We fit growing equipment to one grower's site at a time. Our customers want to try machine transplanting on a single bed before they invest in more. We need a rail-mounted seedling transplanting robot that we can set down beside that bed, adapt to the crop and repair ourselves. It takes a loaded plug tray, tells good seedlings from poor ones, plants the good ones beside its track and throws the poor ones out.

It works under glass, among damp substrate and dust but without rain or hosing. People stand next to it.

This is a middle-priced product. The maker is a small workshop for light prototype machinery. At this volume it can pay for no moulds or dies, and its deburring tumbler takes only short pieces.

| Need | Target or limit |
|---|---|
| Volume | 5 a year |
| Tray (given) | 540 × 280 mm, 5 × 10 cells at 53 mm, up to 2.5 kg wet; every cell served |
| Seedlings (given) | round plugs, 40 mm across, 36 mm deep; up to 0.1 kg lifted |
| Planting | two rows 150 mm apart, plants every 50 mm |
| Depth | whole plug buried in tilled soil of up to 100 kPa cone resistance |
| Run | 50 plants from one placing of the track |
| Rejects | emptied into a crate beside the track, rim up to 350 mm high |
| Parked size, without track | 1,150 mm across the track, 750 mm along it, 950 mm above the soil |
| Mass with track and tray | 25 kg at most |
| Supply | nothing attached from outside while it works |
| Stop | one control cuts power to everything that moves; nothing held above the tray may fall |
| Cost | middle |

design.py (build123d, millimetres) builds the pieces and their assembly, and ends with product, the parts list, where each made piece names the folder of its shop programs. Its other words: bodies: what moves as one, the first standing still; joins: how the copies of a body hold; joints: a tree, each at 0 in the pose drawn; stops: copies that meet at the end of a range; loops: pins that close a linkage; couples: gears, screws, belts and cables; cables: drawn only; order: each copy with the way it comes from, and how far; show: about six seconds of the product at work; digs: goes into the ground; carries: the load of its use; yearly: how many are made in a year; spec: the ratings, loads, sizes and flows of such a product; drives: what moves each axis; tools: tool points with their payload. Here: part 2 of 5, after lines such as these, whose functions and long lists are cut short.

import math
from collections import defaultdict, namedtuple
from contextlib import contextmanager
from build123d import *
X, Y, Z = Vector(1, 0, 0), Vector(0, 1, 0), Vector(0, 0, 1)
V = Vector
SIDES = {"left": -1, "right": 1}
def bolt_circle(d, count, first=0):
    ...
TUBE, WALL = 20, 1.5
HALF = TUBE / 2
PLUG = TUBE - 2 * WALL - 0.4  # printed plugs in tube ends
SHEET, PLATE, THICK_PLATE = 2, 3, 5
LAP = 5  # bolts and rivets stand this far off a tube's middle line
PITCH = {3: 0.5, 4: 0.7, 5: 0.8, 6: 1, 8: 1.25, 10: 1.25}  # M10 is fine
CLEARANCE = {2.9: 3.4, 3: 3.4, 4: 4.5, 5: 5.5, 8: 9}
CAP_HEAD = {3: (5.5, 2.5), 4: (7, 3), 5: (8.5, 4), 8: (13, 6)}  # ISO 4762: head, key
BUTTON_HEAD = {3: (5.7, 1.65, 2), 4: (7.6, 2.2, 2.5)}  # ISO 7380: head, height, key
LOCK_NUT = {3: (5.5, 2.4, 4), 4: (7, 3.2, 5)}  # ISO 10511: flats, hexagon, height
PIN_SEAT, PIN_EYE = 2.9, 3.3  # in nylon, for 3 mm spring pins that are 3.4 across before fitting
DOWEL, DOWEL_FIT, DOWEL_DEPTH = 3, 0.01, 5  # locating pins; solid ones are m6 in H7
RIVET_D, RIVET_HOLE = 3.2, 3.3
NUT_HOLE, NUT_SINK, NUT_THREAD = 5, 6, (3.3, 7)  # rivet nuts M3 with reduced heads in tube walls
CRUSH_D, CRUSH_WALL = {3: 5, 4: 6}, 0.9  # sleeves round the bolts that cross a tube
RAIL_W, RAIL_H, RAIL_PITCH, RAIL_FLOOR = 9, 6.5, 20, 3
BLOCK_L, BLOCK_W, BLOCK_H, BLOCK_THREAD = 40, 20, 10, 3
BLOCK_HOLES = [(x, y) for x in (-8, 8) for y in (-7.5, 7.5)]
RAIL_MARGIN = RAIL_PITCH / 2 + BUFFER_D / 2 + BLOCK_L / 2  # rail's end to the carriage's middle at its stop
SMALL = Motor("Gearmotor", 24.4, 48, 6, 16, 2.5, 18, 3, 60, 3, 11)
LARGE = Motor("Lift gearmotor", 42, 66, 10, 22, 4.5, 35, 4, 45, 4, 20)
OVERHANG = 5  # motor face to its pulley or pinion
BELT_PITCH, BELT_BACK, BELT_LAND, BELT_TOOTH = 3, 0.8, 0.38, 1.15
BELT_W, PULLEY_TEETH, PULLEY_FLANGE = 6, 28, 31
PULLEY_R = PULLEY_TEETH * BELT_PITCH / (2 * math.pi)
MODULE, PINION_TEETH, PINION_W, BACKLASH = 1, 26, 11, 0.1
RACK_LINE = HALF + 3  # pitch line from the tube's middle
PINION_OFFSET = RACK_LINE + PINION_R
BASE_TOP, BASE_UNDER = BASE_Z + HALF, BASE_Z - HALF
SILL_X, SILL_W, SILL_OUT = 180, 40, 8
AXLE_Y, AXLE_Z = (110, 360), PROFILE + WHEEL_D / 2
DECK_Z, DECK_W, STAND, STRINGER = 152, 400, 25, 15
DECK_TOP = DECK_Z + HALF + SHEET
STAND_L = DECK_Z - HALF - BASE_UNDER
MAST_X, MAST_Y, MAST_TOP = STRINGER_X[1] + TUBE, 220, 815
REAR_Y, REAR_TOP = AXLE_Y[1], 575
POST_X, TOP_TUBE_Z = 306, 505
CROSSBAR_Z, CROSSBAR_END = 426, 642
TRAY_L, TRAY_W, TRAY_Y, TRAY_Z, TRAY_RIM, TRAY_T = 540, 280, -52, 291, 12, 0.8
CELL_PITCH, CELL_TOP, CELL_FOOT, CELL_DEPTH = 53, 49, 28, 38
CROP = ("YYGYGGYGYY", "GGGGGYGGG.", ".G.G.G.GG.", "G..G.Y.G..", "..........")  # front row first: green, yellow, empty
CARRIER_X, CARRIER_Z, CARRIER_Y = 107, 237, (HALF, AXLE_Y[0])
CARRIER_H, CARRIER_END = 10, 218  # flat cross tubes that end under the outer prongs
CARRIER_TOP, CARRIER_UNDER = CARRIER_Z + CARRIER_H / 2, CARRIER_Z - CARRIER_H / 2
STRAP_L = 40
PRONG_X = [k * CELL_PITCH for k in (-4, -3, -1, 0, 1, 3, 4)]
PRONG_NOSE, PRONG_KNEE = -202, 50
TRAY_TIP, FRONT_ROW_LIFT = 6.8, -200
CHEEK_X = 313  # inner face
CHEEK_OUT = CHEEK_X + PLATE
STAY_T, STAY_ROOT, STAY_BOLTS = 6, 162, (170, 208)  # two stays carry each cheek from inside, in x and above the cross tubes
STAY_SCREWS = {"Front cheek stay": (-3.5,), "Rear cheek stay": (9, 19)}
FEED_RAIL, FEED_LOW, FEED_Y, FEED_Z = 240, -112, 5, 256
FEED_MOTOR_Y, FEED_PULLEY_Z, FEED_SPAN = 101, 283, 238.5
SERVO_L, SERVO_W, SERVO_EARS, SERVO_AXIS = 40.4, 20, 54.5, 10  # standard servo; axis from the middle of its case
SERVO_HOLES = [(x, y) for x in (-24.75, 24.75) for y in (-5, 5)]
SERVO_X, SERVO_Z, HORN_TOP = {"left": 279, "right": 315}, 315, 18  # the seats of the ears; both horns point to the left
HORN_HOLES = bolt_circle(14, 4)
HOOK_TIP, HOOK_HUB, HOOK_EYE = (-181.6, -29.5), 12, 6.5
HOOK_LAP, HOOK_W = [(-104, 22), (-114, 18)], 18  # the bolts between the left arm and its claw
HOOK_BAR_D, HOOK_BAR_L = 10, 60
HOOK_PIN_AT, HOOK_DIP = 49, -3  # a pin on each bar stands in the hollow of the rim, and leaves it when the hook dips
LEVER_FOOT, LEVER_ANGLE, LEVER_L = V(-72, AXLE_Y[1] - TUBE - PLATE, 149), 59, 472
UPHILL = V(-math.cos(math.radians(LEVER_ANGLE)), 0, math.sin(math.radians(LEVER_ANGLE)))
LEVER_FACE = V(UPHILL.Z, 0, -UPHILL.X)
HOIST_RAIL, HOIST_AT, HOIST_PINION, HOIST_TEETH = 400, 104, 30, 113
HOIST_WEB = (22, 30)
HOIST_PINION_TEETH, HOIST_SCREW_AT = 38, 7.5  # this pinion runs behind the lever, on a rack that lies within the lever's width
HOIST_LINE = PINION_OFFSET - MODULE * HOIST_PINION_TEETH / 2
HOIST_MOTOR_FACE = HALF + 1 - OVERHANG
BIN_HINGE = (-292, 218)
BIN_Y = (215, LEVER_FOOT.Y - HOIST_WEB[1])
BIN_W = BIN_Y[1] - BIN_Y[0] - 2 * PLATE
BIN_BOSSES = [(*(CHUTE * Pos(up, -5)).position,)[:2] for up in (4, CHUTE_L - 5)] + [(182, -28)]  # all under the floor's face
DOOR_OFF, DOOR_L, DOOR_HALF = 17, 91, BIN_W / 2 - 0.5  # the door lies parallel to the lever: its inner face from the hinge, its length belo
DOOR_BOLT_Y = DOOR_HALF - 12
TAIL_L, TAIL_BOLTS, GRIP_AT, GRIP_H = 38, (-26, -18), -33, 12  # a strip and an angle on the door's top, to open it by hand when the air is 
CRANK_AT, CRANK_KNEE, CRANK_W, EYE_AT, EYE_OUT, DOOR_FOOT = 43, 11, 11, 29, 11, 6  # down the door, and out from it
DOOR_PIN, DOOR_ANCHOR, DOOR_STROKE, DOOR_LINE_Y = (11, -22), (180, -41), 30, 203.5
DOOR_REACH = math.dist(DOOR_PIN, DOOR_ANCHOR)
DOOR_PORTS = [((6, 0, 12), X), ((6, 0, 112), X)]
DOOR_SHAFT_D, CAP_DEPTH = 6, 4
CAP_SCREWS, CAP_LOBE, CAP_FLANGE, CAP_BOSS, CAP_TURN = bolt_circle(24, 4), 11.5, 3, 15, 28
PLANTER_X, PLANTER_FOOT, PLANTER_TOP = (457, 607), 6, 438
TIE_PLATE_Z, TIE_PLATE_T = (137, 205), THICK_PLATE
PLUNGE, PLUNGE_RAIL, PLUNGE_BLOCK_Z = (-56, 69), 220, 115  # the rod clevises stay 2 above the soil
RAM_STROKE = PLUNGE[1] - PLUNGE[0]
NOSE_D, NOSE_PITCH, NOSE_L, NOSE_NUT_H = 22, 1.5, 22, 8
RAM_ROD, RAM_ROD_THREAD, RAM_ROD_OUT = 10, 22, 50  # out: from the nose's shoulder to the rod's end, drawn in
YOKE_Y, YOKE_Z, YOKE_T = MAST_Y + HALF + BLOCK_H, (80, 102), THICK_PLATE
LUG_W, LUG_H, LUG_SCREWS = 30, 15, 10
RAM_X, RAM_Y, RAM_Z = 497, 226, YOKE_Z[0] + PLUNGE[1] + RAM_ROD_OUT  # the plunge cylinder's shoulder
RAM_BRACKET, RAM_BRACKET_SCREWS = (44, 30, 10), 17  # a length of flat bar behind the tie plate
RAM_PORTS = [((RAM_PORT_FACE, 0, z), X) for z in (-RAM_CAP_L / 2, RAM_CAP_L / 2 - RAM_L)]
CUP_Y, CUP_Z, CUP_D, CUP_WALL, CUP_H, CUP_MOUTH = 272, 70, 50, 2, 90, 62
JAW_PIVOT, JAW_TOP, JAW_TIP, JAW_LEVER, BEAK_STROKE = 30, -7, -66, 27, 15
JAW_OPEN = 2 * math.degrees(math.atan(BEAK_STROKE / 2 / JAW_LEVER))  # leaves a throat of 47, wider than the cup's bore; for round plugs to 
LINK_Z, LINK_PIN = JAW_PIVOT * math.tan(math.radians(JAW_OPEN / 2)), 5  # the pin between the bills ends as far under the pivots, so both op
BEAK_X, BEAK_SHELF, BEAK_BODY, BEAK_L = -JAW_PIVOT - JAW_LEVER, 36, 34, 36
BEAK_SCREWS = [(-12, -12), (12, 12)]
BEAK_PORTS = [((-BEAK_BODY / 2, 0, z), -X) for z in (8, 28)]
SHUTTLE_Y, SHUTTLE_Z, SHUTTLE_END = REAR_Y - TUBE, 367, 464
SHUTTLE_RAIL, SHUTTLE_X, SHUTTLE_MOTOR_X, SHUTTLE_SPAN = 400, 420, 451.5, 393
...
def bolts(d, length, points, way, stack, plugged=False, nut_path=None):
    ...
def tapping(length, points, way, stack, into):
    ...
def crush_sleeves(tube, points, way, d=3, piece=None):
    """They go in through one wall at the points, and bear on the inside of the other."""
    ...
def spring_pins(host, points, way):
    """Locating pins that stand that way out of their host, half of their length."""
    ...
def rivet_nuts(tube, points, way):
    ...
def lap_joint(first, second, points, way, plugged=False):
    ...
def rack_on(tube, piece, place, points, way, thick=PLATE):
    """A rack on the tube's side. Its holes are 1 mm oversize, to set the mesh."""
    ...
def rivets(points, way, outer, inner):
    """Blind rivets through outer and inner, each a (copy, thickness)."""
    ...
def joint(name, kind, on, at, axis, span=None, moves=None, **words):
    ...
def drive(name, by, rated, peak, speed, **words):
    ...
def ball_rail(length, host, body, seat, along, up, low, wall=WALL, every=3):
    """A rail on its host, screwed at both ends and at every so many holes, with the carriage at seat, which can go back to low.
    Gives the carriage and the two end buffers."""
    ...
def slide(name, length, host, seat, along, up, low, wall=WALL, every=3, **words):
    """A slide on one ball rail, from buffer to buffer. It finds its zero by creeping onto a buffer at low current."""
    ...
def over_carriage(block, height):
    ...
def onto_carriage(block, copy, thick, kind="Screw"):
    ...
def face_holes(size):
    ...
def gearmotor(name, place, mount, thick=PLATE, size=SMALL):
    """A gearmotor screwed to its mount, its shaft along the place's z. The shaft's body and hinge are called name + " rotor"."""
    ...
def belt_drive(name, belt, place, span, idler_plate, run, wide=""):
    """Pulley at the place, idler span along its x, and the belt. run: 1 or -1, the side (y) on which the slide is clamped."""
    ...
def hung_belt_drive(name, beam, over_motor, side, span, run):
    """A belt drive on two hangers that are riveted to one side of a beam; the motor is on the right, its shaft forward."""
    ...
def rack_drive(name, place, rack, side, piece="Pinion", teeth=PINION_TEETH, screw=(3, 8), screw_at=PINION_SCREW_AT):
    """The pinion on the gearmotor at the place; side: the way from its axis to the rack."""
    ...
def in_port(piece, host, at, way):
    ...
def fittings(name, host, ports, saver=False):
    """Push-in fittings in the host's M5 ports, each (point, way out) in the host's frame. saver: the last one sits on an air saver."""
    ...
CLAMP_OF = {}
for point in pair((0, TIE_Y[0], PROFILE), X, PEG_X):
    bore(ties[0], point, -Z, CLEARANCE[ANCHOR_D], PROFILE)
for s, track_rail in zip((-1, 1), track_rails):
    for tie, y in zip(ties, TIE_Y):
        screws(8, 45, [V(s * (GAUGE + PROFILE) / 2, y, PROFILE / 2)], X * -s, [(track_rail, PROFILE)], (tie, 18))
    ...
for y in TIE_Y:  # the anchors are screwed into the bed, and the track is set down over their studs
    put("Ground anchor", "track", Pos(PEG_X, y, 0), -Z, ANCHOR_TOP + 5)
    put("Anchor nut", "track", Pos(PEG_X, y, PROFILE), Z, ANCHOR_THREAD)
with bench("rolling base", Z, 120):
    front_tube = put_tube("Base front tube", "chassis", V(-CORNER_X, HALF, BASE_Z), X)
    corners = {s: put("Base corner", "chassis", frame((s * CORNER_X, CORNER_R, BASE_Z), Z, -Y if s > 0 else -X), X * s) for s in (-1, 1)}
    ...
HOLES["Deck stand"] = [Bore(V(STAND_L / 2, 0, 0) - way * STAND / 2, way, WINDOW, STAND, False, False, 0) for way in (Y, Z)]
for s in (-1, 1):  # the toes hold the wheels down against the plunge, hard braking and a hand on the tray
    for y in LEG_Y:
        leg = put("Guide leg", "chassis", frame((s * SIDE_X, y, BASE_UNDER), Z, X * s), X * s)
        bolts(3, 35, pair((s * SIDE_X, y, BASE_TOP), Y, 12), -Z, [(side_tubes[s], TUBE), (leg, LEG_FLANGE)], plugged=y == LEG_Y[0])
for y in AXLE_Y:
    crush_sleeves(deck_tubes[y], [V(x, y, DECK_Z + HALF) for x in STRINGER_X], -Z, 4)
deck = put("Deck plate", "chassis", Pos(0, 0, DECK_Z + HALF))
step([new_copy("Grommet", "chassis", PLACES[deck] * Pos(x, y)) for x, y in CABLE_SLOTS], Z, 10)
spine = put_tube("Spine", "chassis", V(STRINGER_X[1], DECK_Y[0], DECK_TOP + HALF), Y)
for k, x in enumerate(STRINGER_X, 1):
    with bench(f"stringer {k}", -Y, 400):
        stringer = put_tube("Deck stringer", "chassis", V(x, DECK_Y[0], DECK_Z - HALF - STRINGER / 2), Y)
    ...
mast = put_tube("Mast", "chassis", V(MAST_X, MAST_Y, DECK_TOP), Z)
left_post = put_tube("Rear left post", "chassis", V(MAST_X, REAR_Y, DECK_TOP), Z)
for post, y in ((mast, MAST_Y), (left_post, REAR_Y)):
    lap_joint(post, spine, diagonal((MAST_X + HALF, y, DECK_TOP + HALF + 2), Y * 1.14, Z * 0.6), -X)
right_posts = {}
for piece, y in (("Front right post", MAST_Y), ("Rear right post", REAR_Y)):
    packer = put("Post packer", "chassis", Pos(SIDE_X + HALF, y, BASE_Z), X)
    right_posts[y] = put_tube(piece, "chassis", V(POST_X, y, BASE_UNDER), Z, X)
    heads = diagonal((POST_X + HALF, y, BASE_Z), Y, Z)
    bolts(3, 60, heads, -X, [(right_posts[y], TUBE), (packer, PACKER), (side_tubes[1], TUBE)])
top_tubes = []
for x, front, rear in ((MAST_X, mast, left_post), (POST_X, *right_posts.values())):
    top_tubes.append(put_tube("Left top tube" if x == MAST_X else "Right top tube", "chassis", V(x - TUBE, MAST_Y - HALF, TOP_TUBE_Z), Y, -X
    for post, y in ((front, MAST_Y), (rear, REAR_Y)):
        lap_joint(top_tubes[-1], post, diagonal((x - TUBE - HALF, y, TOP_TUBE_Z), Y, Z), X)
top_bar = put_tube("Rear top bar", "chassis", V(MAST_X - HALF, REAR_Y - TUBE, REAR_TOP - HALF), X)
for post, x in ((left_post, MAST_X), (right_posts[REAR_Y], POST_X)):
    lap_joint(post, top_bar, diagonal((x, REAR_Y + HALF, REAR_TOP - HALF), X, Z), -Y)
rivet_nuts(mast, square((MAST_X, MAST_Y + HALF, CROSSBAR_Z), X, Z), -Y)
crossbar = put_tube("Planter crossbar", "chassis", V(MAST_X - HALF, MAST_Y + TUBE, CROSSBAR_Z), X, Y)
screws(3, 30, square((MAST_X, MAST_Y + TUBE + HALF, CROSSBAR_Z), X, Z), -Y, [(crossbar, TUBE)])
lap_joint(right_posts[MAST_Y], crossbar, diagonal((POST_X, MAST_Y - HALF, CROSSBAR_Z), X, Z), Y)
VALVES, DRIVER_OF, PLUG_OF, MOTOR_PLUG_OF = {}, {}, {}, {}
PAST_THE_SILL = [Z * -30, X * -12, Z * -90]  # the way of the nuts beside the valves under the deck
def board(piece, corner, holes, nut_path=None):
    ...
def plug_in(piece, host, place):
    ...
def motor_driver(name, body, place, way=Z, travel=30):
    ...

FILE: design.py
def valve(name, centre, coil, outlets, host, thick, way, path=None, saver=False):
    """A valve on its host, which lies that way from it: bolted through, or screwed to a tube's wall."""
    if thick == WALL:
        rivet_nuts(host, diagonal(centre + way * VALVE_T / 2, coil, outlets), way)
    with bench(name + " valve", path or -way):
        VALVES[name] = put("Solenoid valve", "chassis", frame(centre, coil.cross(outlets), coil))
        fittings(name + " valve", VALVES[name], VALVE_PORTS, saver)
    heads, stack = diagonal(centre - way * VALVE_T / 2, coil, outlets), [(VALVES[name], VALVE_T)]
    if thick == WALL:
        screws(3, 25, heads, way, stack)
    else:
        bolts(3, 45 if thick == TUBE else 25, heads, way, stack + [(host, thick)])


for name, y, coil in (("beak", 198, -Y), ("plunge", 258, Y)):
    valve(name, V(141, y, DECK_TOP - SHEET - VALVE_T / 2), coil, X, deck, SHEET, Z, [Z * -15, X * -34, Z * -100], saver=True)
power_board, control_board = board("Power board", POWER_AT, POWER_HOLES, PAST_THE_SILL), board("Control board", CONTROL_AT, CONTROL_HOLES)
tilt_sensor = put("Tilt sensor", "chassis", PLACES[control_board] * Pos(34, 40, BOARD_T))  # trips when the plunge lifts the robot
JOINS.append([tilt_sensor, control_board, "glue"])  # soldered to its pads
comb = put("Driver comb", "chassis", Pos(COMB_AT))
bolts(3, 10, pair(spot(comb, 9, 0, 3), Y, COMB_END), -Z, [(comb, 3), (deck, SHEET)])
for name, y in zip(RACKED, COMB_SLOTS):  # they drop in from above and stand on the deck, which takes their heat
    motor_driver(name, "chassis", frame(spot(comb, 0, y, DRIVER_W / 2), Y, X))
keeper = put("Driver bar", "chassis", Pos(spot(comb, z=DRIVER_W)))
tapping(9.5, pair(spot(keeper, z=SHEET), Y, COMB_END), -Z, [(keeper, SHEET)], comb)
battery = put("Battery", "chassis", Pos(BATTERY_AT))
for out, nut_path in ((-Y, PAST_THE_SILL), (Y, None)):
    clip = put("Battery clip", "chassis", frame(BATTERY_AT + out * BATTERY_SIZE[1] / 2, Z, out.cross(Z)))
    bolts(3, 10, pair(spot(clip, 0, -8, 3), X, BATTERY_SIZE[0] / 2 + 7), -Z, [(clip, 3), (deck, SHEET)], nut_path=nut_path)


# ---------------------------------------------------------------- tray carrier


def strap(x, y, z, lower, upper, rows=(-15, -5, 5, 15)):
    """A riveted strap on the front of two tubes that butt, its middle at height z. rows: the heights of two rivets in each."""
    plate = put("Post strap", "chassis", frame((x, y - HALF, z), -Y, X), -Y, 30)
    for tube, two in ((lower, rows[:2]), (upper, rows[2:])):
        rivets([spot(plate, side, row, SHEET) for side, row in zip((LAP, -LAP), two)], Y, (plate, SHEET), (tube, WALL))


cross_tubes, stays = {}, {}
for y, piece, stay, foot, z in zip(CARRIER_Y, ("Front carrier post", "Rear carrier post"), STAY_SCREWS, (front_tube, deck_tubes[AXLE_Y[0]]), (BASE_TOP, DECK_Z + HALF)):
    posts = {x: put_tube(piece, "chassis", V(x, y, z), Z) for x in (-CARRIER_X, CARRIER_X)}
    cross_tubes[y] = put_tube("Carrier tube", "chassis", V(-CARRIER_END, y, CARRIER_Z), X)
    for x, post in posts.items():
        strap(x, y, z, foot, post)
        strap(x, y, CARRIER_TOP - STRAP_L / 2, post, cross_tubes[y], (-15, -5, 15, 15))
    for s in (-1, 1):
        stays[s, y] = put(stay, "chassis", frame((0, y + HALF + STAY_T * (s > 0), CARRIER_TOP), Y * -s, X * s), Y, 20)
        bolts(3, 35, [V(s * x, y - HALF, CARRIER_Z) for x in STAY_BOLTS], Y, [(cross_tubes[y], TUBE), (stays[s, y], STAY_T)])
for k, x in enumerate(PRONG_X):
    inward = -X if x > 0 else X
    with bench(f"prong {k + 1}", Z):
        prong = put("Prong", "chassis", frame((x - PLATE / 2, 0, CARRIER_TOP), X, Y))
        cleats = {y: put("Prong cleat", "chassis", frame(V(x, y, CARRIER_TOP) + inward * PLATE / 2, Z, inward), inward, 20) for y in CARRIER_Y}
        for cleat in cleats.values():
            rivets([spot(cleat, -PLATE, 0, 12)], inward, (prong, PLATE), (cleat, SHEET))
    for y, cleat in cleats.items():
        rivets([spot(cleat, 13, 0, SHEET)], -Z, (cleat, SHEET), (cross_tubes[y], WALL))

horns = {}
for side, s in SIDES.items():
    name, out = f"feed {side}", X * s
    with bench(f"{side} cheek", out, 80):
        cheek = put("Cheek", "chassis", frame((s * (CHEEK_X + PLATE / 2) - PLATE / 2, 0, CARRIER_TOP), X, Y))
        block = slide(name, FEED_RAIL, cheek, V(s * CHEEK_X, FEED_Y, FEED_Z), Y, -out, FEED_LOW, PLATE)
        holder = CLAMP_OF[name] = put(f"{side.capitalize()} servo holder", name, frame((s * SERVO_X[side], FEED_Y, SERVO_Z), out, Y * s), -out, 50)
        onto_carriage(block, holder, 7)
        place = frame((s * CHEEK_OUT, FEED_MOTOR_Y, FEED_PULLEY_Z), -out, -Y)
        drive(name, gearmotor(name, place, cheek), 40, 54, 200)
        belt_drive(name, "Feed belt", place * Pos(0, 0, OVERHANG), FEED_SPAN, cheek, s)
        place = frame((s * SERVO_X[side], FEED_Y - SERVO_AXIS, SERVO_Z), -X, Y)
        servo, horns[side] = put_unit({"Servo": name, "Servo horn": f"hook {side}"}, place, -X, 60)
        tapping(9.5, [spot(servo, x + SERVO_AXIS, y, 2.5) for x, y in SERVO_HOLES], X, [(servo, 2.5)], holder)
        joint(f"hook {side}", "hinge", name, spot(place), -X, (HOOK_DIP, 90), after={name: -30})
        drive(f"hook {side}", (servo, horns[side]), 1, 2, 180)
    for y, heights in zip(CARRIER_Y, STAY_SCREWS.values()):
        screws(3, 10, [spot(stays[s, y], CHEEK_OUT, z, STAY_T / 2) for z in heights], -out, [(cheek, PLATE)], (stays[s, y], 8, "blind"))


# ---------------------------------------------------------------- hoist and reject bin

HOIST = frame(LEVER_FOOT + UPHILL * HOIST_AT, LEVER_FACE, UPHILL)
BIN = Pos(BIN_HINGE[0], BIN_Y[0], BIN_HINGE[1])
DOOR = frame(spot(BIN, y=PLATE + BIN_W / 2) - LEVER_FACE * (DOOR_OFF + SHEET), -LEVER_FACE, -UPHILL)  # on its outer face: x down from the hinge, y forward
with bench("hoist", Z, 500):
    lever = put("Hoist lever", "chassis", frame(LEVER_FOOT, LEVER_FACE, UPHILL))
    spare = [spot(lever, x + u, HALF, z) for x in (LEVER_L - HALF, 252) for u in (-LAP, LAP) for z in (-LAP, LAP)]  # spare holes, all but two closed by rivets
    step([new_copy("Blind rivet 1.5", "chassis", frame(point, -Y)) for point in spare[2:]], -Y, 12)
    for point in spare:
        bore(lever, point, Y, RIVET_HOLE, WALL)
    knee = put("Lever gusset", "chassis", frame(LEVER_FOOT + Y * (HALF + PLATE), -Y, X), Y)
    rivets([spot(lever, x, -HALF - PLATE, z) for x in (30, 80) for z in (-LAP, LAP)], -Y, (knee, PLATE), (lever, WALL))
    place = frame(spot(HOIST, HOIST_PINION - 5 * math.pi * MODULE, -HALF - THICK_PLATE, -HOIST_LINE), -Y, UPHILL)
    rack = rack_on(lever, "Hoist rack", place, [spot(lever, x, -HALF) for x in (130, 235, 345, 450)], -Y, THICK_PLATE)
    block = slide("hoist", HOIST_RAIL, lever, spot(HOIST, z=HALF), UPHILL, LEVER_FACE, 0)
    place = frame(spot(HOIST, HOIST_PINION, -HOIST_MOTOR_FACE, -PINION_OFFSET), Y, UPHILL)
    hoist_saddle = put("Hoist saddle", "hoist", HOIST, -Y)
    onto_carriage(block, hoist_saddle, 7)
    drive("hoist", gearmotor("hoist", place, hoist_saddle), 40, 65, 200)
    rack_drive("hoist", place, rack, LEVER_FACE, "Hoist pinion", HOIST_PINION_TEETH, (4, 10), HOIST_SCREW_AT)
    with bench("bin back", -Y):
        back = put("Bin back", "hoist", frame(spot(BIN, y=BIN_W + 2 * PLATE), -Y, X))
        floor = put("Bin floor", "hoist", BIN * Pos(0, PLATE, 0), -Y)
        tapping(13, [spot(back, x, z) for x, z in BIN_BOSSES], -Y, [(back, PLATE)], floor)
    screws(2.9, 9.5, [spot(HOIST, x, HOIST_WEB[1] + PLATE, z) for x, z in ((-22, -8), (-22, -40), (2, -20))], Y, [(back, PLATE)], (hoist_saddle, HOIST_WEB[1] - HOIST_WEB[0]), "Tapping screw")
    front = put("Bin side", "hoist", frame(spot(BIN, y=PLATE), -Y, X), -Y)
    tapping(13, [spot(front, x, z, PLATE) for x, z in BIN_BOSSES], Y, [(front, PLATE)], floor)
    out = heading(DOOR)
    with bench("bin door", out):
        door = put("Bin door", "door", DOOR * Pos(0, 0, -SHEET))
        tail = put("Door tail", "door", DOOR, out, 20)
        for s, lapped in ((1, [(tail, PLATE)]), (-1, [])):
            knuckle = put("Door knuckle", "door", frame(spot(DOOR, 0, s * DOOR_HALF, -SHEET), -out, Y * s), -out, 30)
            bore(knuckle, spot(knuckle, z=DOOR_OFF), Y * s, DOOR_SHAFT_D + 0.2, PLATE)
            heads = pair(spot(DOOR, 0, s * DOOR_BOLT_Y, -SHEET - PLATE), UPHILL, LAP)
            bolts(3, 14 if lapped else 10, heads, out, [(knuckle, PLATE), (door, SHEET), *lapped])
        grip = put("Door grip", "door", frame(spot(DOOR, GRIP_AT, DOOR_HALF - HALF), -out, -UPHILL), -out, 20)
        bolts(3, 10, [spot(DOOR, x, DOOR_BOLT_Y, -SHEET) for x in TAIL_BOLTS], out, [(grip, SHEET), (tail, PLATE)])
        crank, eye = (put(piece, "door", DOOR, out, 30) for piece in ("Door crank", "Door eye"))
        for foot, x, s in ((crank, CRANK_AT, 1), (eye, EYE_AT, -1)):
            bolts(3, 14, pair(spot(DOOR, x, s * (DOOR_HALF - 20), -SHEET), Y, LAP), out, [(door, SHEET), (foot, DOOR_FOOT)])
        JOINS.append([put("Insert M4", "door", frame(spot(BIN, DOOR_PIN[0], DOOR_LINE_Y + 3.5 - BIN_Y[0], DOOR_PIN[1]), -Y), -Y, 10), crank, "press"])  # knurled and melted in
    put("Door shaft", "hoist", frame(spot(BIN, y=0.5 - CAP_DEPTH), Y), -Y, 120)  # shut in by the two caps; the door turns on it
    for plate, y, out in ((front, BIN_Y[0], -Y), (back, BIN_Y[1], Y)):
        cap = put("Hinge cap", "hoist", frame((BIN_HINGE[0], y, BIN_HINGE[1]), out) * Rot(0, 0, CAP_TURN * out.Y), out, 12)
        screws(3, 6, [spot(cap, x, y, CAP_FLANGE) for x, y in CAP_SCREWS], -out, [(cap, CAP_FLANGE)], (plate, PLATE), "Button screw")

    anchor, pin = (V(BIN_HINGE[0] + x, DOOR_LINE_Y, BIN_HINGE[1] + z) for x, z in (DOOR_ANCHOR, DOOR_PIN))
    line = (pin - anchor).normalized()
    with bench("door cylinder", -Y, 30):
        place = frame(anchor, line, Y.cross(line))
        *door_cylinder, bush = put_unit({"Door cylinder": "door cylinder", "Door piston rod": "door rod", "Door cylinder bush": "hoist"}, place)
        fittings("door", door_cylinder[0], DOOR_PORTS)
        put("Lock nut M4", "door rod", frame(spot(place, z=DOOR_REACH - 24), -line), line, 20)
        _, ball = put_unit({"Rod end": "door rod", "Rod end ball": "door"}, place * Pos(0, 0, DOOR_REACH), line, 15)
    bolts(4, 25, [anchor - Y * 5], Y, [(bush, BIN_Y[0] - DOOR_LINE_Y + 5), (front, PLATE)])
    screws(4, 12, [pin - Y * 3.5], Y, [(ball, 7)])
bolts(4, 30, [V(x, AXLE_Y[1] + HALF, DECK_Z) for x in (-140, -98)], -Y, [(deck_tubes[AXLE_Y[1]], TUBE), (knee, PLATE)])
joint("door", "hinge", "hoist", spot(BIN), Y, (0, 76))
joint("door cylinder", "hinge", "hoist", anchor, Y, (-2, 1))
joint("door rod", "slide", "door cylinder", anchor, line, (0, DOOR_STROKE))
LOOPS.append({"between": ["door rod", "door"], "at": pin, "axis": Y})
drive("door rod", door_cylinder, 31, 31, 100)  # opening; 26 N shutting


# ---------------------------------------------------------------- planter and shuttle

with bench("shuttle beam", -Y):
    shuttle_beam = put_tube("Shuttle beam", "chassis", V(MAST_X - TUBE, SHUTTLE_Y, SHUTTLE_Z), X)
    for x in (MAST_X, POST_X):
        rivet_nuts(shuttle_beam, square((x, REAR_Y - HALF, SHUTTLE_Z), X, Z), -Y)
for post, x in ((left_post, MAST_X), (right_posts[REAR_Y], POST_X)):
    screws(3, 30, square((x, REAR_Y + HALF, SHUTTLE_Z), X, Z), -Y, [(post, TUBE)])
block = slide("shuttle", SHUTTLE_RAIL, shuttle_beam, V(SHUTTLE_X, SHUTTLE_Y - HALF, SHUTTLE_Z), X, -Y, 2 * RAIL_MARGIN - SHUTTLE_RAIL)
with bench("shuttle", [Y * -14, X * 260]):
    plate = put("Shuttle plate", "shuttle", frame((SHUTTLE_X, SHUTTLE_FACE, SHUTTLE_Z), -Y, X))
    for k, x in enumerate(PLANTER_X, 1):
        SCOOP, name = Pos(x, SCOOP_Y, SCOOP_Z), f"scoop {k}"
        half = put("Fixed scoop", "shuttle", SCOOP, -Y)
        tapping(13, pair(spot(SCOOP, 0, SCOOP_BACK + PLATE, 12), X, 9), -Y, [(plate, PLATE)], half)
        twin = put_unit({"Scoop cylinder": "shuttle", "Scoop piston rods": name}, frame(spot(SCOOP, TWIN_X, SCOOP_BACK, TWIN_Z), -Y, X), -Y)
        screws(3, 10, pair(spot(twin[0], z=-PLATE), Z, 12), -Y, [(plate, PLATE)], kind="Sunk screw")
        fittings(name, twin[0], TWIN_PORTS)
        half = put("Moving scoop", name, SCOOP, -Y)
        screws(3, 10, pair(spot(twin[0], z=TWIN_L + 12), Z, 4), Y, [(half, 5)])
        joint(name, "slide", "shuttle", spot(twin[0]), -Y, (0, SCOOP_STROKE))
        drive(name, twin, 22, 22, 75)  # opening; 12 N shutting
    clamp = CLAMP_OF["shuttle"] = put("Shuttle belt clamp", "shuttle", Pos(SHUTTLE_X, SHUTTLE_FACE, SHUTTLE_Z - HANGER_DROP), Y)
    tapping(13, pair(spot(clamp, -2, -PLATE, 2), X, 5), Y, [(plate, PLATE)], clamp)
fit_shuttle = ORDER.pop()  # its clamp slides onto the belt
hung_belt_drive("shuttle", shuttle_beam, V(SHUTTLE_MOTOR_X, SHUTTLE_Y, SHUTTLE_Z), Y, SHUTTLE_SPAN, 1)
ORDER.append(fit_shuttle)
onto_carriage(block, plate, PLATE)

planter_posts, plunge_blocks = [], []

for x in PLANTER_X:
    planter_posts.append(put_tube("Planter post", "chassis", V(x, MAST_Y, PLANTER_FOOT), Z, -Y))
    lap_joint(planter_posts[-1], crossbar, square((x, MAST_Y - HALF, CROSSBAR_Z), X, Z), Y)
    for k in range(1, 7):  # pilot holes opposite the rail's holes
        bore(planter_posts[-1], V(x, MAST_Y - HALF, PLANTER_FOOT - 1 + k * RAIL_PITCH), Y, 2.5, WALL)
    plunge_blocks.append(ball_rail(PLUNGE_RAIL, planter_posts[-1], "plunge", V(x, MAST_Y + HALF, PLUNGE_BLOCK_Z), Z, Y, PLUNGE[0] - 10, every=2)[0])
with bench("plunge ram", -Y):
    ram = put_unit({"Plunge cylinder": "chassis", "Plunge piston rod": "plunge"}, frame((RAM_X, RAM_Y, RAM_Z), -Z, X), Z, RAM_STROKE)
    PORTS["plunge"] = [in_port("Ram fitting", ram[0], *port) for port in RAM_PORTS]
    ram_bracket = put("Ram bracket", "chassis", Pos(RAM_X, MAST_Y - HALF, RAM_Z - RAM_BRACKET[2]), -Z, RAM_STROKE)
    bore(ram_bracket, spot(ram[0]), -Z, NOSE_D + 0.25, RAM_BRACKET[2])
    put("Nose nut", "chassis", frame((RAM_X, RAM_Y, RAM_Z - RAM_BRACKET[2]), -Z), -Z, RAM_STROKE)
    put("Rod nut", "plunge", Pos(RAM_X, RAM_Y, YOKE_Z[0] + LUG_H), -Z, RAM_ROD_THREAD)
    lug = put("Ram lug", "plunge", Pos(RAM_X, RAM_Y, YOKE_Z[0]), -Z, RAM_ROD_THREAD)
    bore(lug, spot(lug), Z, RAM_ROD, LUG_H, thread=True)
    tie_plate = put("Planter tie plate", "chassis", frame((PLANTER_X[0], MAST_Y - HALF, TIE_PLATE_Z[0]), -Y, X), -Y)
    screws(4, 12, pair(spot(ram_bracket, 0, -TIE_PLATE_T, RAM_BRACKET[2] / 2), X, RAM_BRACKET_SCREWS), Y, [(tie_plate, TIE_PLATE_T)], (ram_bracket, 8, "blind"))
for post, x in zip(planter_posts, PLANTER_X):
    rivets([V(x + k * LAP, MAST_Y - HALF - TIE_PLATE_T, z) for k, z in ((-1, TIE_PLATE_Z[0] + 8), (1, TIE_PLATE_Z[1] - 8))], Y, (tie_plate, TIE_PLATE_T), (post, WALL))
yoke = put("Planter yoke", "plunge", frame((PLANTER_X[0], YOKE_Y + YOKE_T, YOKE_Z[0]), -Y, X), Y)
for block in plunge_blocks:
    onto_carriage(block, yoke, YOKE_T, "Button screw")  # low heads, which clear the cups
screws(4, 12, pair((RAM_X, YOKE_Y + YOKE_T, YOKE_Z[0] + LUG_H / 2), X, LUG_SCREWS), -Y, [(yoke, YOKE_T)], (lug, 8, "blind"))
joint("plunge", "slide", "chassis", V(RAM_X, RAM_Y, RAM_Z), Z, PLUNGE)
drive("plunge", ram, 196, 196, 200)  # down at 4 bar, held by the legs' toes and the track's anchors; 62 N up on the air saver

for k, x in enumerate(PLANTER_X, 1):
    CUP, beak, lead, mate = Pos(x, CUP_Y, CUP_Z), f"beak {k}", f"lead bill {k}", f"second bill {k}"
    rod_pin, link = spot(CUP, BEAK_X, 0, -BEAK_STROKE / 2), V(JAW_PIVOT, 0, -LINK_Z).normalized()
    with bench(f"planting cup {k}", Y):
        cup = put("Planting cup", "plunge", CUP)
        cylinder = put_unit({"Beak cylinder": "plunge", "Beak piston rod": beak}, CUP * Pos(BEAK_X, 0, BEAK_SHELF))
        screws(4, 12, [spot(cylinder[0], u, v, -5) for u, v in BEAK_SCREWS], Z, [(cup, 5)])
        fittings(beak, cylinder[0], BEAK_PORTS)
        clevis = put("Rod clevis", beak, Pos(rod_pin), -Z, 30)
        for piece, body, s, way in (("Lead bill", lead, -1, -Z), ("Second bill", mate, 1, link)):
            put(piece, body, CUP, way, 70)
            pivot = spot(CUP, s * JAW_PIVOT)
            bore(cup, pivot - Y * 9, Y, PIN_SEAT, 18)
            JOINS.append([put("Spring pin 3x18", "plunge", frame(pivot - Y * 9, Y), -Y, 30), cup, "press"])
            joint(body, "hinge", "plunge", pivot, Y * -s, (0, JAW_OPEN))
        JOINS.append([put("Dowel 3x14", beak, frame(rod_pin - Y * 7, Y), -Y, 20), clevis, "press"])
    tapping(13, pair((x, YOKE_Y, sum(YOKE_Z) / 2), X, 18), Y, [(yoke, YOKE_T)], cup)
    joint(beak, "slide", "plunge", rod_pin, Z, (0, BEAK_STROKE))
    drive(beak, cylinder, 105, 105, 50)  # opening, 20 N at each tip; 47 N shutting on the air saver
    LOOPS.append({"between": [lead, beak], "type": "slot", "at": rod_pin, "axis": Y, "along": V(JAW_LEVER, 0, BEAK_STROKE / 2).normalized()})
    LOOPS.append({"between": [mate, lead], "type": "slot", "at": spot(CUP, 0, 32, LINK_Z), "axis": Y, "along": link})


# ---------------------------------------------------------------- lift, cross slide, arm, gripper and camera

place = frame((LIFT_FACE, LIFT_Y, LIFT_MOTOR_Z), -X, -Z)
feet = pair((MAST_X - TUBE, LIFT_Y, TOP_TUBE_Z + HALF), Y, 31)
crush_sleeves(top_tubes[0], feet, -Z)
motor_block = put("Lift motor block", "chassis", Pos(LIFT_FACE - LIFT_WALL, LIFT_Y, LIFT_MOTOR_Z), -X)
bolts(3, 30, [p + Z * 5 for p in feet], -Z, [(motor_block, 5), (top_tubes[0], TUBE)])
lift_block = slide("lift", LIFT_RAIL, mast, V(MAST_X, MAST_Y - HALF, BEAM_Z), Z, -Y, LIFT_LOW, every=2)
drive("lift", gearmotor("lift", place, motor_block, LIFT_WALL, LARGE), 80, 120, 300, brake=True)  # the driver limits the motor's 224 N for the belt; unpowered, the brake holds 140 N, the arm weighs 18
foot = put("Lift idler plate", "chassis", frame((MAST_X - TUBE - HALF - PLATE, LIFT_Y, LIFT_MOTOR_Z - LIFT_SPAN), X, Y), -X, 20)
rivets(pair((MAST_X - TUBE - HALF - PLATE, LIFT_Y, DECK_TOP + HALF + 2), Y, 9), X, (foot, PLATE), (spine, WALL))
with bench("lift saddle", -Y):
    saddle = put("Lift saddle", "lift", frame((MAST_X, SADDLE_Y, BEAM_Z), -Y, X))
    CLAMP_OF["lift"] = put("Lift belt clamp", "lift", Pos(LIFT_BELT_X, SADDLE_Y, BEAM_Z), Y)
    screws(3, 10, pair((LIFT_BELT_X, SADDLE_Y + 5, BEAM_Z), X, 13), -Y, [(CLAMP_OF["lift"], 5)], (saddle, SADDLE_T))
for point in over_carriage(lift_block, SADDLE_T):  # heads 1 mm under the face
    bore(saddle, point, Y, CLEARANCE[3], SADDLE_T, sink=8.8)
fasteners("Sunk screw", 3, SADDLE_T - 1 + BLOCK_THREAD, "lift", over_carriage(lift_block, SADDLE_T - 1), Y)
belt_drive("lift", "Lift belt", place * Pos(0, 0, LIFT_OVERHANG), LIFT_SPAN, foot, 1, "wide ")

beam = put_tube("Cross beam", "lift", V(BEAM_X[0], BEAM_Y, BEAM_Z), X, -Y, 30)
screws(3, 25, [V(MAST_X + x, BEAM_Y - HALF, BEAM_Z + z) for x in (0, 16) for z in (-LAP, LAP)], Y, [(beam, TUBE)], (saddle, SADDLE_T), "Button screw")
cross_block = slide("cross", CROSS_RAIL, beam, V(SWING_X, BEAM_Y, BEAM_Z + HALF), X, Z, CROSS_LOW)
with bench("swing base", Z, 60):
    carriage = CLAMP_OF["cross"] = put("Swing base", "cross", Pos(SWING_X, SWING_Y, SWING_Z))
    seats = [spot(carriage, x, y) for x, y in SWING_FOOT_PINS]
    for point in seats:
        bore(carriage, point, -Z, PIN_SEAT, DOWEL_DEPTH)
    spring_pins(carriage, seats, Z)
    swing_motor = put_unit({"Swing motor": "cross", "Swing motor output": "swing"}, Pos(SWING_X, SWING_Y, SWING_Z))
    screws(3, 12, [spot(carriage, x, y, -SWING_SEAT) for x, y in SWING_FOOT_HOLES], Z, [(carriage, SWING_SEAT)])
onto_carriage(cross_block, carriage, CARRIAGE_PAD)
PLUG_OF["swing"] = plug_in("Bus plug", swing_motor[0], SWING_SOCKET)
hung_belt_drive("cross", beam, V(CROSS_MOTOR_X, BEAM_Y, BEAM_Z), -Y, CROSS_SPAN, -1)
joint("swing", "hinge", "cross", V(SWING_X, SWING_Y, SWING_Z + SWING_H), Z, (-135, 135))  # the controller keeps the gripper off the frame and the stop button
drive("swing", swing_motor, 3, 7, 180)
seats = [spot(swing_motor[1], x, y, SWING_H) for x, y in SWING_TOP_PINS]
spring_pins(swing_motor[1], seats, Z)
column = put("Arm column", "swing", Pos(SWING_X, SWING_Y, SWING_Z + SWING_H))
for point in seats:
    bore(column, point, Z, PIN_SEAT, COLUMN_FLOOR)
disc = put("Column disc", "swing", PLACES[column] * Pos(0, 0, COLUMN_FLOOR), Z, COLUMN_H)  # spreads the screws' load on the nylon
screws(3, 12, [spot(disc, x, y, SHEET) for x, y in SWING_TOP_HOLES], -Z, [(disc, SHEET), (column, COLUMN_FLOOR)])

datum = V(SWING_X, REACH_Y, BOOM_Z)
with bench("boom", Z):
    boom = put_tube("Arm boom", "swing", V(SWING_X, BOOM_Y[0], BOOM_Z), Y)
    column_cap = put("Column cap", "swing", Pos(SWING_X, SWING_Y, COLUMN_TOP), -Z)
    bolts(4, 30, pair((SWING_X, SWING_Y, BOOM_Z + HALF), Y, 12), -Z, [(boom, TUBE), (column_cap, PLATE)])
    place = frame(datum + V(-HALF - PLATE, REACH_MOTOR[0] - 8 * math.pi * MODULE, RACK_LINE), X, Y)
    rack = rack_on(boom, "Boom rack", place, [V(SWING_X - HALF, y, BOOM_Z) for y in (-95, -15, 65, 105)], X)
    reach_block = slide("reach", REACH_RAIL, boom, datum + X * HALF, Y, X, 0)
tapping(13, [spot(column_cap, x, y, PLATE) for x, y in COLUMN_HOLES], -Z, [(column_cap, PLATE)], column)

place = frame(datum + V(REACH_FACE, *REACH_MOTOR), -X, -Y)
with bench("reach carriage", X, 70):
    inner_plate = put("Reach motor plate", "reach", frame(datum + X * (REACH_FACE - PLATE), X, Y))
    drive("reach", gearmotor("reach", place, inner_plate), 40, 65, 300)
    spacers = [put("Spacer", "reach", frame(datum + V(REACH_FACE, y, z), X), X, 40) for y, z in REACH_SPACERS]
    outer_plate = put("Reach plate", "reach", frame(datum + X * (HALF + BLOCK_H), X, Y), X)
    bore(outer_plate, spot(outer_plate, *REACH_MOTOR), X, SMALL.d + 0.6, PLATE)
    for spacer in spacers:
        screws(3, 30, [spot(spacer, z=SPACER_L + PLATE)], -X, [(outer_plate, PLATE), (spacer, SPACER_L)], (inner_plate, PLATE))
onto_carriage(reach_block, outer_plate, PLATE)
rack_drive("reach", place, rack, -Z)

GRIP = Pos(SWING_X, GRIP_Y, GRIP_Z)
with bench("gripper", -Y):
    grip_cylinder = put_unit({"Grip cylinder": "reach", "Grip piston": "grip", "Finger housing": "reach"}, GRIP)[:2]
    for side, s in SIDES.items():  # fingers and pins come with the unit
        pivot = spot(GRIP, s * FINGER_PIVOT)
        ORDER[-1]["put"] += [new_copy("Finger", f"{side} finger", frame(pivot, Z, X * -s) * Rot(0, FINGER_OPEN, 0)), new_copy("Finger pin", "reach", frame(pivot - Y * (HOUSING_T / 2 + 1), Y))]
        joint(f"{side} finger", "hinge", "reach", pivot, Y * s, (0, FINGER_OPEN))
        LOOPS.append({"between": [f"{side} finger", "grip"], "type": "slot", "at": spot(GRIP, z=-GRIP_STROKE / 2), "axis": Y, "along": V(s * FINGER_PIVOT, 0, GRIP_STROKE / 2).normalized()})
    fittings("grip", grip_cylinder[0], GRIP_PORTS)
    bracket = put("Gripper bracket", "reach", GRIP * Pos(0, 0, GRIP_BODY[1]))
    screws(3, 10, [spot(bracket, x, y, 5.5) for x, y in GRIP_SCREWS], -Z, [(bracket, 5.5)], kind="Button screw")
tapping(13, pair(spot(outer_plate, GRIP_Y - REACH_Y + 18, GRIP_Z + GRIP_BODY[1] + 10 - BOOM_Z, PLATE), Y, 9), -X, [(outer_plate, PLATE)], bracket)
joint("grip", "slide", "reach", spot(GRIP), Z, (0, GRIP_STROKE))
drive("grip", grip_cylinder, 36, 36, 15)  # the spring, shutting; air opens with 80 N against its 54

camera_boom = put_tube("Camera boom", "chassis", V(MAST_X, CAMERA_BOOM_Y, MAST_TOP + HALF), Y)
for point in square((MAST_X - HALF, 165, MAST_TOP + HALF), Y * 1.8, Z):  # spare holes
    bore(camera_boom, point, X, 2.5, WALL)
knee_bolts = {camera_boom: diagonal((MAST_X - HALF, MAST_Y - 3, MAST_TOP + HALF), Y * 1.6, Z), mast: pair((MAST_X - HALF, MAST_Y, MAST_TOP - 7), Y, LAP)}
for tube, points in knee_bolts.items():
    crush_sleeves(tube, points, X)
gussets = [put("Mast gusset", "chassis", frame((MAST_X + s * (HALF + SHEET / 2) - SHEET / 2, MAST_Y, MAST_TOP), X, Y), X * s) for s in (-1, 1)]
for tube, points in knee_bolts.items():
    bolts(3, 30, [p - X * SHEET for p in points], X, [(gussets[0], SHEET), (tube, TUBE), (gussets[1], SHEET)])
mount = put("Camera mount", "chassis", Pos(MAST_X, CAMERA_Y, MAST_TOP), -Z, 30)
bolts(3, 30, diagonal((MAST_X - HALF - 3, CAMERA_Y, MAST_TOP + HALF), Y * -1.6, Z), X, [(mount, 3), (camera_boom, TUBE), (mount, 3)])  # in shear only, their nuts just snug
lid = put("Camera lid", "chassis", Pos(MAST_X, CAMERA_Y, CAMERA_Z + CASE_H), -Z, 30)
bolts(3, 45, [V(MAST_X + 15, CAMERA_Y, KNUCKLE_Z)], -X, [(mount, 30)])
bore(lid, V(MAST_X + 15, CAMERA_Y, KNUCKLE_Z), -X, CLEARANCE[3], 30)
with bench("camera", -Z):
    case = put("Camera case", "chassis", Pos(MAST_X, CAMERA_Y, CAMERA_Z))
    camera = put("Depth camera", "chassis", Pos(MAST_X, CAMERA_Y, CAMERA_Z + CASE_FLOOR))
bolts(3, 45, pair(spot(case), X, CASE_EAR), Z, [(case, CASE_H), (lid, LID_T)])


# ---------------------------------------------------------------- computer, stop button and air supply

with bench("rear panel", Y):
    panel = put("Rear panel", "chassis", frame((0, PANEL_Y + SHEET, 0), -Y, X))
    converter = put("Converter", "chassis", frame(CONVERTER_AT, -Y, X), -Y)
    bolts(3, 10, pair(spot(converter, z=2), X, 38), Y, [(converter, 2), (panel, SHEET)])
    computer = put("Computer", "chassis", frame(COMPUTER_AT, Y, -X), Y)
    screws(3, 6, [spot(computer, x, y, -SHEET) for x, y in COMPUTER_HOLES], Y, [(panel, SHEET)], kind="Button screw")
for post, x in ((left_post, MAST_X), (right_posts[REAR_Y], POST_X)):
    rivets(pair((x, PANEL_Y + SHEET, sum(PANEL_Z) / 2), Z, 16), -Y, (panel, SHEET), (post, WALL))
button_plate = put("Button plate", "chassis", Pos(BUTTON_AT - Z * SHEET))
rivets(pair((BUTTON_AT.X, REAR_Y - TUBE, BUTTON_AT.Z), X, 8), -Z, (button_plate, SHEET), (top_bar, WALL))
bore(button_plate, BUTTON_AT, -Z, 16.2, SHEET)  # 16 mm panel hole, IEC 60947-5
button = put("Stop button", "chassis", Pos(BUTTON_AT))
put("Button nut", "chassis", frame(BUTTON_AT - Z * SHEET, -Z), -Z, 40)

valve("grip", V(MAST_X - HALF - VALVE_T / 2, MAST_Y, 625), -Z, -Y, mast, TUBE, X)
for z in (589, 595, 603):
    tie = put("Valve tie", "chassis", Pos(MAST_X, MAST_Y, z) * Rot(0, 0, 90) * Pos(VALVE_W / 2 - BUNDLE / 2, HALF + VALVE_T / 2, 0), "tied")
    JOINS.extend([tie, copy, "tie"] for copy in (mast, VALVES["grip"]))
for name, x, outlets in (("door", 75, -X), ("scoop", 300, X)):
    valve(name, V(x, REAR_Y - TUBE, REAR_TOP + VALVE_T / 2), -Y, outlets, top_bar, WALL, -Z)
for k, (x, guard) in enumerate(zip(BOTTLE_X, ("Relief valve", "Store gauge", "Pressure switch"))):  # caps and what they carry
    with bench(f"bottle cap {k + 1}", Y):
        cap = put("Bottle cap", "chassis", Pos(x, BOTTLE_Y, DECK_TOP - SHEET))
        fittings(f"bottle {k + 1}", cap, CAP_PORTS[k == 0:2])
        in_port(guard, cap, *CAP_PORTS[2])
        if k == 0:
            in_port("Fill valve", cap, *CAP_PORTS[0])
    bottle = put("Air bottle", "chassis", Pos(x, BOTTLE_Y, DECK_TOP))
    bore(deck, spot(bottle), -Z, NECK_HOLE, SHEET)
with bench("dump valve", [Z * -8, Y * 120]):
    VALVES["dump"] = put("Dump valve", "chassis", frame(DUMP_AT, Z, -Y))
    fittings("dump valve", VALVES["dump"], DUMP_PORTS)
bolts(3, 25, diagonal(DUMP_AT + Z * (VALVE_T / 2 + SHEET), -Y, X), -Z, [(deck, SHEET), (VALVES["dump"], VALVE_T)], nut_path=[Z * -8, Y * 60])
with bench("service unit", Z):
    service = put("Service unit", "chassis", Pos(SERVICE_AT))
    fittings("service", service, SERVICE_PORTS)
screws(4, 8, [spot(service, x, y, -SHEET) for x, y in SERVICE_HOLES], Z, [(deck, SHEET)], kind="Button screw")
BRANCHES = {name: put("Y fitting", "chassis", Pos(*at) * Rot(0, tilt, 0), way, 40) for name, (at, tilt, way) in BRANCH_AT.items()}  # they hang in their hoses and swing with them

motor_driver("reach", "reach", frame(spot(bracket, -5, 15, 8 + DRIVER_T / 2), Z, Y), -Y, 60)
tie = put("Cable tie", "reach", frame(spot(bracket, -5, 18, 8), Y), "tied")
JOINS.extend([tie, copy, "tie"] for copy in (bracket, DRIVER_OF["reach"]))
LEAD_TIES = {}
for name, piece, tube, face, along, side in (
        ("boom", "Tube tie", camera_boom, (MAST_X + HALF, 110, MAST_TOP + HALF), Y, X), ("mast", "Tube tie", mast, (MAST_X, MAST_Y + HALF, 720), -Z, Y),
        ("spare", "Sill tie", sills[-1], (-SILL_X - SILL_W / 2, 74, BASE_UNDER - HALF), -Y, -X),
        *((name, "Carrier tie", cross_tubes[AXLE_Y[0]], (x, AXLE_Y[0] + HALF, CARRIER_Z), along, Y) for name, x, along in (("arm", -16, -X), ("left", -127, X), ("right", 127, -X)))):
    LEAD_TIES[name] = put(piece, "chassis", frame(V(face) + side * BUNDLE / 2, along, side), "tied")
    JOINS.append([LEAD_TIES[name], tube, "tie"])
bore(column_cap, spot(column_cap, CAP_D / 2 - 5), Z, 4, PLATE)
LEAD_TIES["column"] = put("Small tie", "swing", frame(spot(column_cap, (CAP_D + BUNDLE) / 2, 0, PLATE / 2), -Y, X), "tied")
JOINS.append([LEAD_TIES["column"], column_cap, "tie"])
for name, piece, foot, seat, out, holes in (("feed left", "Driver saddle", SADDLE_AT, SADDLE_DRIVER, Z, (22, 34)), ("rear left wheel", "Driver arm", ARM_AT, ARM_DRIVER, -X, (-24, -12))):
    backing, place = put(piece, "chassis", Pos(foot), out, 30), Pos(foot) * seat
    rivets([foot + Y * y + out * PLATE for y in holes], -out, (backing, PLATE), (side_tubes[-1], WALL))
    with bench(name + " driver", heading(place), 20):
        motor_driver(name, "chassis", place)
    for k, x in enumerate(DRIVER_TIES):  # the motor's lead runs under both straps
        LEAD_TIES[name, k] = put("Driver tie", "chassis", place * frame((x, 0, -(DRIVER_T + BUNDLE) / 2 - BACKING_T), X, -Z), "tied")
        JOINS.extend([LEAD_TIES[name, k], copy, "tie"] for copy in (backing, DRIVER_OF[name]))
PLUG_OF["spare"] = put("Bus plug", "chassis", Pos(-186, 50, 40) * Rot(0, -128, 0), -Y)  # its contacts are shrouded; it hangs on 70 mm of lead from the tie on the sill


# ---------------------------------------------------------------- the load, and the hooks that close on it

tray = put("Plug tray", "tray", Pos(0, TRAY_Y, TRAY_Z), -Y, 320)
INDEXED = {"tray.slide": -CELL_PITCH, "feed left": CELL_PITCH, "feed right": CELL_PITCH}
joint("tray", "turn-slide", "chassis", V(0, PRONG_KNEE - CELL_PITCH, TRAY_Z), -Y, about=-X, range={"slide": [-60, 320], "turn": [0, TRAY_TIP]}, comes_out=True, lifts_off=True,
      after={**INDEXED, "hook left": 90, "hook right": 90})

for row, cells in enumerate(CROP):
    for column, cell in enumerate(cells):
        if cell != ".":
            place = Pos((column - 4.5) * CELL_PITCH, TRAY_Y + (row - 2) * CELL_PITCH, TRAY_Z - CELL_DEPTH + TRAY_T) * Rot(0, 0, 140 * column + 75 * row)
            JOINS.append([put("Green seedling" if cell == "G" else "Yellow seedling", "tray", place, Z, 130), tray, "rests"])
for side, s in SIDES.items():
    name, out, seat = f"hook {side}", X * s, spot(horns[side], z=HORN_TOP)
    thick = THICK_PLATE if s < 0 else PLATE
    with bench(name, -X if s < 0 else [X * -8, Y * -100], 100):
        hook = claw = put(f"{side.capitalize()} hook arm", name, frame(seat - X * thick, X, Y))
        if s < 0:  # the left hook is in two, lapped behind its crown
            claw = put("Hook claw", name, frame(seat, X, Y), X, 20)
            screws(3, 16, [spot(hook, y, z) for y, z in HOOK_LAP], X, [(hook, thick), (claw, thick)], kind="Button screw", nut=True)
        root = seat - out * thick + V(0, *HOOK_TIP)
        bar = put("Hook bar", name, frame(root, -out), -out, 20)
        foot = root - out * HOOK_PIN_AT - Z * HOOK_BAR_D / 2
        bore(bar, foot, Z, DOWEL, HOOK_BAR_D)
        JOINS.append([put("Spring pin 3x18", name, Pos(foot), Z, 20), bar, "press"])
        screws(3, 12, [root + out * thick], -out, [(claw, thick)], (bar, 11, "blind"), "Sunk screw")
    screws(3, thick + 3, [spot(horns[side], x, y, HORN_TOP + thick) for x, y in HORN_HOLES], X, [(hook, thick)])


# ---------------------------------------------------------------- features, for use inside BuildPart

UP = (Align.CENTER, Align.CENTER, Align.MIN)
CUT = Mode.SUBTRACT


def slab(xs, ys, zs, mode=Mode.ADD, r=0):
    """A block between two x, two y and two z, its upright edges rounded by r."""
    with BuildSketch(Plane.XY.offset(min(zs))) as plan:
        with Locations((sum(xs) / 2, sum(ys) / 2)):
            size = abs(xs[1] - xs[0]), abs(ys[1] - ys[0])
            RectangleRounded(*size, r) if r else Rectangle(*size)
    extrude(plan.sketch, amount=abs(zs[1] - zs[0]), mode=mode)


def peg(d, start, way, length, mode=Mode.ADD):
    with Locations(frame(start, way)):
        Cylinder(d / 2, length, align=UP, mode=mode)


def hexagon(flats, z0, z1, mode=Mode.ADD):
    with BuildSketch(Plane.XY.offset(z0)) as plan:
        RegularPolygon(flats / 2, 6, major_radius=False)
    extrude(plan.sketch, amount=z1 - z0, mode=mode)


def prism(plane, corners, depth, mode=Mode.ADD, r=0):
    with BuildSketch(plane) as outline:
        Polygon(*corners, align=None)
        if r:
            fillet(outline.vertices(), r)
    extrude(outline.sketch, amount=depth, dir=plane.z_dir, mode=mode)


def across_y(corners, ys, mode=Mode.ADD, r=0):
    """An outline in x and z, between two y."""
    prism(Plane.XZ.offset(-max(ys)), corners, abs(ys[1] - ys[0]), mode, r)


def across_x(corners, xs, mode=Mode.ADD, r=0):
    """An outline in y and z, between two x."""
    prism(Plane.YZ.offset(min(xs)), corners, abs(xs[1] - xs[0]), mode, r)


def turned(profile, mode=Mode.ADD):
    """A closed profile of (radius, z), about z."""
    with BuildSketch(Plane.XZ) as section:
        Polygon(*profile, align=None)
    revolve(section.sketch, Axis.Z, mode=mode)


def tube_plug(start, way, length):
    with BuildPart() as plug:
        Box(PLUG, PLUG, length, align=UP)
        chamfer(plug.edges().filter_by(Axis.Z) + plug.edges().group_by(Axis.Z)[-1], 1)
    add(frame(start, way) * plug.part)


def drilled(piece):
    """All holes that the piece's screws, rivets and pins need."""
    tools = []
    for hole in HOLES[piece]:
        mouth = Plane(frame(hole.at, hole.way))
        tools.append(Solid.make_cylinder(hole.d / 2, hole.depth, mouth))
        if hole.blind:
            tools.append(Solid.make_cylinder((hole.d - PITCH[hole.d]) / 2, 3 * PITCH[hole.d], mouth.offset(hole.depth)))
        if hole.sink:
            tools.append(Solid.make_cone(hole.sink / 2, 1, hole.sink / 2 - 1, mouth))
    add(tools, mode=CUT)


def box_tube(piece, length, w=TUBE, h=TUBE):
    """Square or flat tube along x, from 0."""
    with BuildPart() as tube:
        with BuildSketch(Plane.YZ):
            Rectangle(w, h)
            Rectangle(w - 2 * WALL, h - 2 * WALL, mode=CUT)
        extrude(amount=length)
        drilled(piece)
    return tube.part


def flat_plate(piece, corners, thick, r=2):
    with BuildPart() as plate:
        prism(Plane.XY, corners, thick, r=r)
        drilled(piece)
    return plate.part


def angle_bar(piece, foot, leg, wall, length):
    """A length of angle along y, its corner on the axis."""
    across_y([(0, 0), (foot, 0), (foot, wall), (wall, wall), (wall, leg), (0, leg)], (-length / 2, length / 2))
    drilled(piece)


def rack_plate(piece, teeth, line=RACK_LINE, thick=PLATE):
    """A strip along x with its pitch line on y = 0 and a gap at each whole pitch."""
    pitch, lean = math.pi * MODULE, math.tan(math.radians(20))
    half = pitch / 4 + BACKLASH / 2
    with BuildPart() as rack:
        with BuildSketch():
            with Locations((-pitch / 2, MODULE)):
                Rectangle(teeth * pitch, line + HALF + MODULE, align=(Align.MIN, Align.MAX))
            with Locations(*[(k * pitch, 0) for k in range(teeth)]):
                Polygon(*[(s * (half + y * lean), y) for s, y in ((-1, MODULE), (-1, -1.25 * MODULE), (1, -1.25 * MODULE), (1, MODULE))], align=None, mode=CUT)
        extrude(amount=thick)
        drilled(piece)
    return rack.part


def belt_jaw(start, along, back, depth, from_pulley):
    """A slot that takes the belt sideways, with a rib between each two teeth. start lies on the pitch line; along points away from the pulley."""
    floor, tip = -BELT_LAND - BELT_TOOTH - 0.1, -BELT_LAND - 0.2
    ribs = [(k * BELT_PITCH - from_pulley % BELT_PITCH + x, y) for k in range(-7, 9) for x, y in ((-0.9, floor), (-0.35, tip), (0.35, tip), (0.9, floor))]
    prism(Plane(start, along, along.cross(back)), [*ribs, (ribs[-1][0], BELT_BACK + 0.1), (ribs[0][0], BELT_BACK + 0.1)], depth, CUT)


def female(d, at, way, depth, pitch=None):
    return {"male": False, "d": d, "pitch": pitch or PITCH[d], "from": V(at), "to": V(at) + V(way) * depth}


def male(d, at, way, depth, pitch=None):
    return {**female(d, at, way, depth, pitch), "male": True}


def air_ports(ports):
    for at, way in ports:
        peg(5, at, -way, 4.5, CUT)


def port_threads(ports):
    return [female(5, at, -way, 4.5) for at, way in ports]


# ---------------------------------------------------------------- standard parts and pieces that several axes share


def make_screw(d, length):
    head, key = CAP_HEAD[d]
    with BuildPart() as screw:
        turned([(0, -length), (d / 2, -length), (d / 2, 0), (head / 2, 0), (head / 2, d), (0, d)])
        hexagon(key, 0.45 * d, d, CUT)
    return screw.part


def make_button_screw(d, length):
    head, high, key = BUTTON_HEAD[d]
    with BuildPart() as screw:
        turned([(0, -length), (d / 2, -length), (d / 2, 0), (head / 2, 0), (0.46 * head, 0.45 * high), (0.25 * head, high), (0, high)])
        hexagon(key, 0.4 * high, high, CUT)
    return screw.part


def make_sunk_screw(d, length):
    with BuildPart() as screw:
        turned([(0, -length), (d / 2, -length), (d / 2, -0.62 * d), (1.12 * d, 0), (0, 0)])
        hexagon(2, -1.3, 0, CUT)
    return screw.part


def make_tapping_screw(d, length):
    with BuildPart() as screw:
        turned([(0, -length), (0.3, -length), (d / 2, 2.3 - length), (d / 2, 0), (2.75, 0), (2.75, 1.4), (1.8, 2.4), (0, 2.4)])
        slab((-1.4, 1.4), (-0.35, 0.35), (1.1, 2.4), CUT)
        slab((-0.35, 0.35), (-1.4, 1.4), (1.1, 2.4), CUT)
    return screw.part


def make_set_screw(d, length):
    with BuildPart() as screw:
        peg(d, (0, 0, 0), -Z, length)
        hexagon(d / 2, -2, 0, CUT)
    return screw.part


def make_lock_nut(d):
    flats, high, whole = LOCK_NUT[d]
    with BuildPart() as nut:
        hexagon(flats, 0, high)
        peg(flats - 0.5, (0, 0, 0), Z, whole)
        peg(d, (0, 0, 0), Z, whole, CUT)
    return nut.part


def make_blind_rivet(grip):
    with BuildPart() as rivet:
        turned([(0, -grip - 2.5), (1.7, -grip - 2.5), (2.3, -grip), (RIVET_D / 2, -grip), (RIVET_D / 2, 0), (3.25, 0), (2.2, 1.1), (1, 1.1), (1, 0.2), (0, 0.2)])
    return rivet.part


def make_rivet_nut():
    r, (neck, length) = NUT_HOLE / 2, NUT_THREAD
    with BuildPart() as nut:  # as set, its head 0.1 under the tube's face
        turned([(1.85, -0.1), (NUT_SINK / 2 - 0.1, -0.1), (r, r - NUT_SINK / 2), (r, -WALL), (3.3, -WALL), (3.3, -2.3), (r, -2.6), (r, -length), (1.5, -length), (1.5, -neck), (1.85, -neck)])
    return nut.part


def make_crush_sleeve(d, length):
    return make_sleeve(CRUSH_D[d], CRUSH_D[d] - 2 * CRUSH_WALL, length)


def make_stand_sleeve():
    """Downward, about the top of the sill."""
    with BuildPart() as sleeve:
        for d, mode in ((CRUSH_D[4], Mode.ADD), (CRUSH_D[4] - 2 * CRUSH_WALL, CUT)):
            peg(d, (0, 0, -STAND_L), Z, STAND_L + TUBE - WALL, mode)
    return sleeve.part


def make_spring_pin(length):
    with BuildPart() as pin:  # as fitted
        turned([(1.25, 0), (1.35, 0), (1.5, 0.6), (1.5, length - 0.6), (1.35, length), (1.25, length)])
        slab((1, 2), (-0.15, 0.15), (0, length), CUT)
    return pin.part


def rail_section(play=0):
    w, h = RAIL_W / 2 + play, RAIL_H + play
    side = [(w, -play), (w, 2.9), (w - 0.8, 3.8), (w - 0.8, 4.4), (w, 5.2), (w, h)]
    return side + [(-y, z) for y, z in reversed(side)]


def make_ball_rail(length):
    with BuildPart() as rail:
        across_x(rail_section(), (0, length))
        with Locations((length / 2, 0, RAIL_H)):
            with GridLocations(RAIL_PITCH, 1, length // RAIL_PITCH, 1):
                CounterBoreHole(1.75, 3, RAIL_H - RAIL_FLOOR)
    return rail.part


def make_rail_carriage():
    with BuildPart() as carriage:
        slab((-15, 15), (-BLOCK_W / 2, BLOCK_W / 2), (2, BLOCK_H))
        slab((-BLOCK_L / 2, BLOCK_L / 2), (-9.7, 9.7), (2, BLOCK_H - 0.4))  # end caps with wipers
        across_x(rail_section(0.05), (-BLOCK_L, BLOCK_L), CUT)
        for x, y in BLOCK_HOLES:
            peg(3, (x, y, BLOCK_H), -Z, BLOCK_THREAD + 1, CUT)
    return carriage.part


def make_gearmotor(size):
    r, seam, boss = size.d / 2, -0.62 * size.length, size.boss / 2 - 0.01
    with BuildPart() as motor:
        turned([(size.shaft / 2 + 0.03, 2), (boss - 0.3, 2), (boss, 1.7), (boss, 0), (r, 0), (r, seam), (r - 0.6, seam), (r - 0.6, seam - 1.5), (r, seam - 1.5), (r, 1.5 - size.length), (r - 1.5, -size.length),
                (3, -size.length), (3, -size.length - 3), (0, -size.length - 3), (0, -14.1), (size.shaft / 2 + 0.03, -14.1)])
        with Locations((0, 0, seam / 2)):  # flutes along the gear case
            with PolarLocations(r, 12, 15):
                Box(0.8, 1, -seam - 6, mode=CUT)
        for x, y in bolt_circle(0.6 * size.d, 6):  # vents in the rotor's end
            peg(0.12 * size.d, (x, y, -size.length), Z, 1, CUT)
        for x, y in face_holes(size):
            peg(size.thread, (x, y, 0), -Z, 6, CUT)
    return motor.part


def make_gearmotor_shaft(size):
    with BuildPart() as shaft:
        turned([(0, -14), (size.shaft / 2, -14), (size.shaft / 2, size.reach - 0.4), (size.shaft / 2 - 0.4, size.reach), (0, size.reach)])
        slab((size.flat, size.shaft), (-size.shaft, size.shaft), (4, size.reach), CUT)
    return shaft.part


def toothed_wheel(belt):
    """A flanged HTD 3M wheel for a belt of that width."""
    tip = PULLEY_R - BELT_LAND
    with BuildSketch(Plane.XY.offset(1)) as teeth:
        Circle(tip)
        with PolarLocations(tip, PULLEY_TEETH):
            Polygon((0.1, 1.1), (-1.2, 0.4), (-1.2, -0.4), (0.1, -1.1), align=None, mode=CUT)
    extrude(teeth.sketch, amount=belt + 2)
    for z in (0, belt + 3):
        peg(PULLEY_FLANGE, (0, 0, z), Z, 1)


def make_drive_pulley(belt, size):
    with BuildPart() as pulley:
        toothed_wheel(belt)
        turned([(10, belt + 3.6), (11, belt + 3.6), (11, belt + 4), (10, belt + 4)], CUT)  # where the flange is swaged on
        peg(size.shaft, (0, 0, 0), Z, belt + 4, CUT)
        slab((size.flat, size.shaft / 2 + 1), (-3, 3), (0, belt + 4))  # D bore
        peg(3, (0, 0, belt / 2 + 2), X, PULLEY_R, CUT)
    return pulley.part
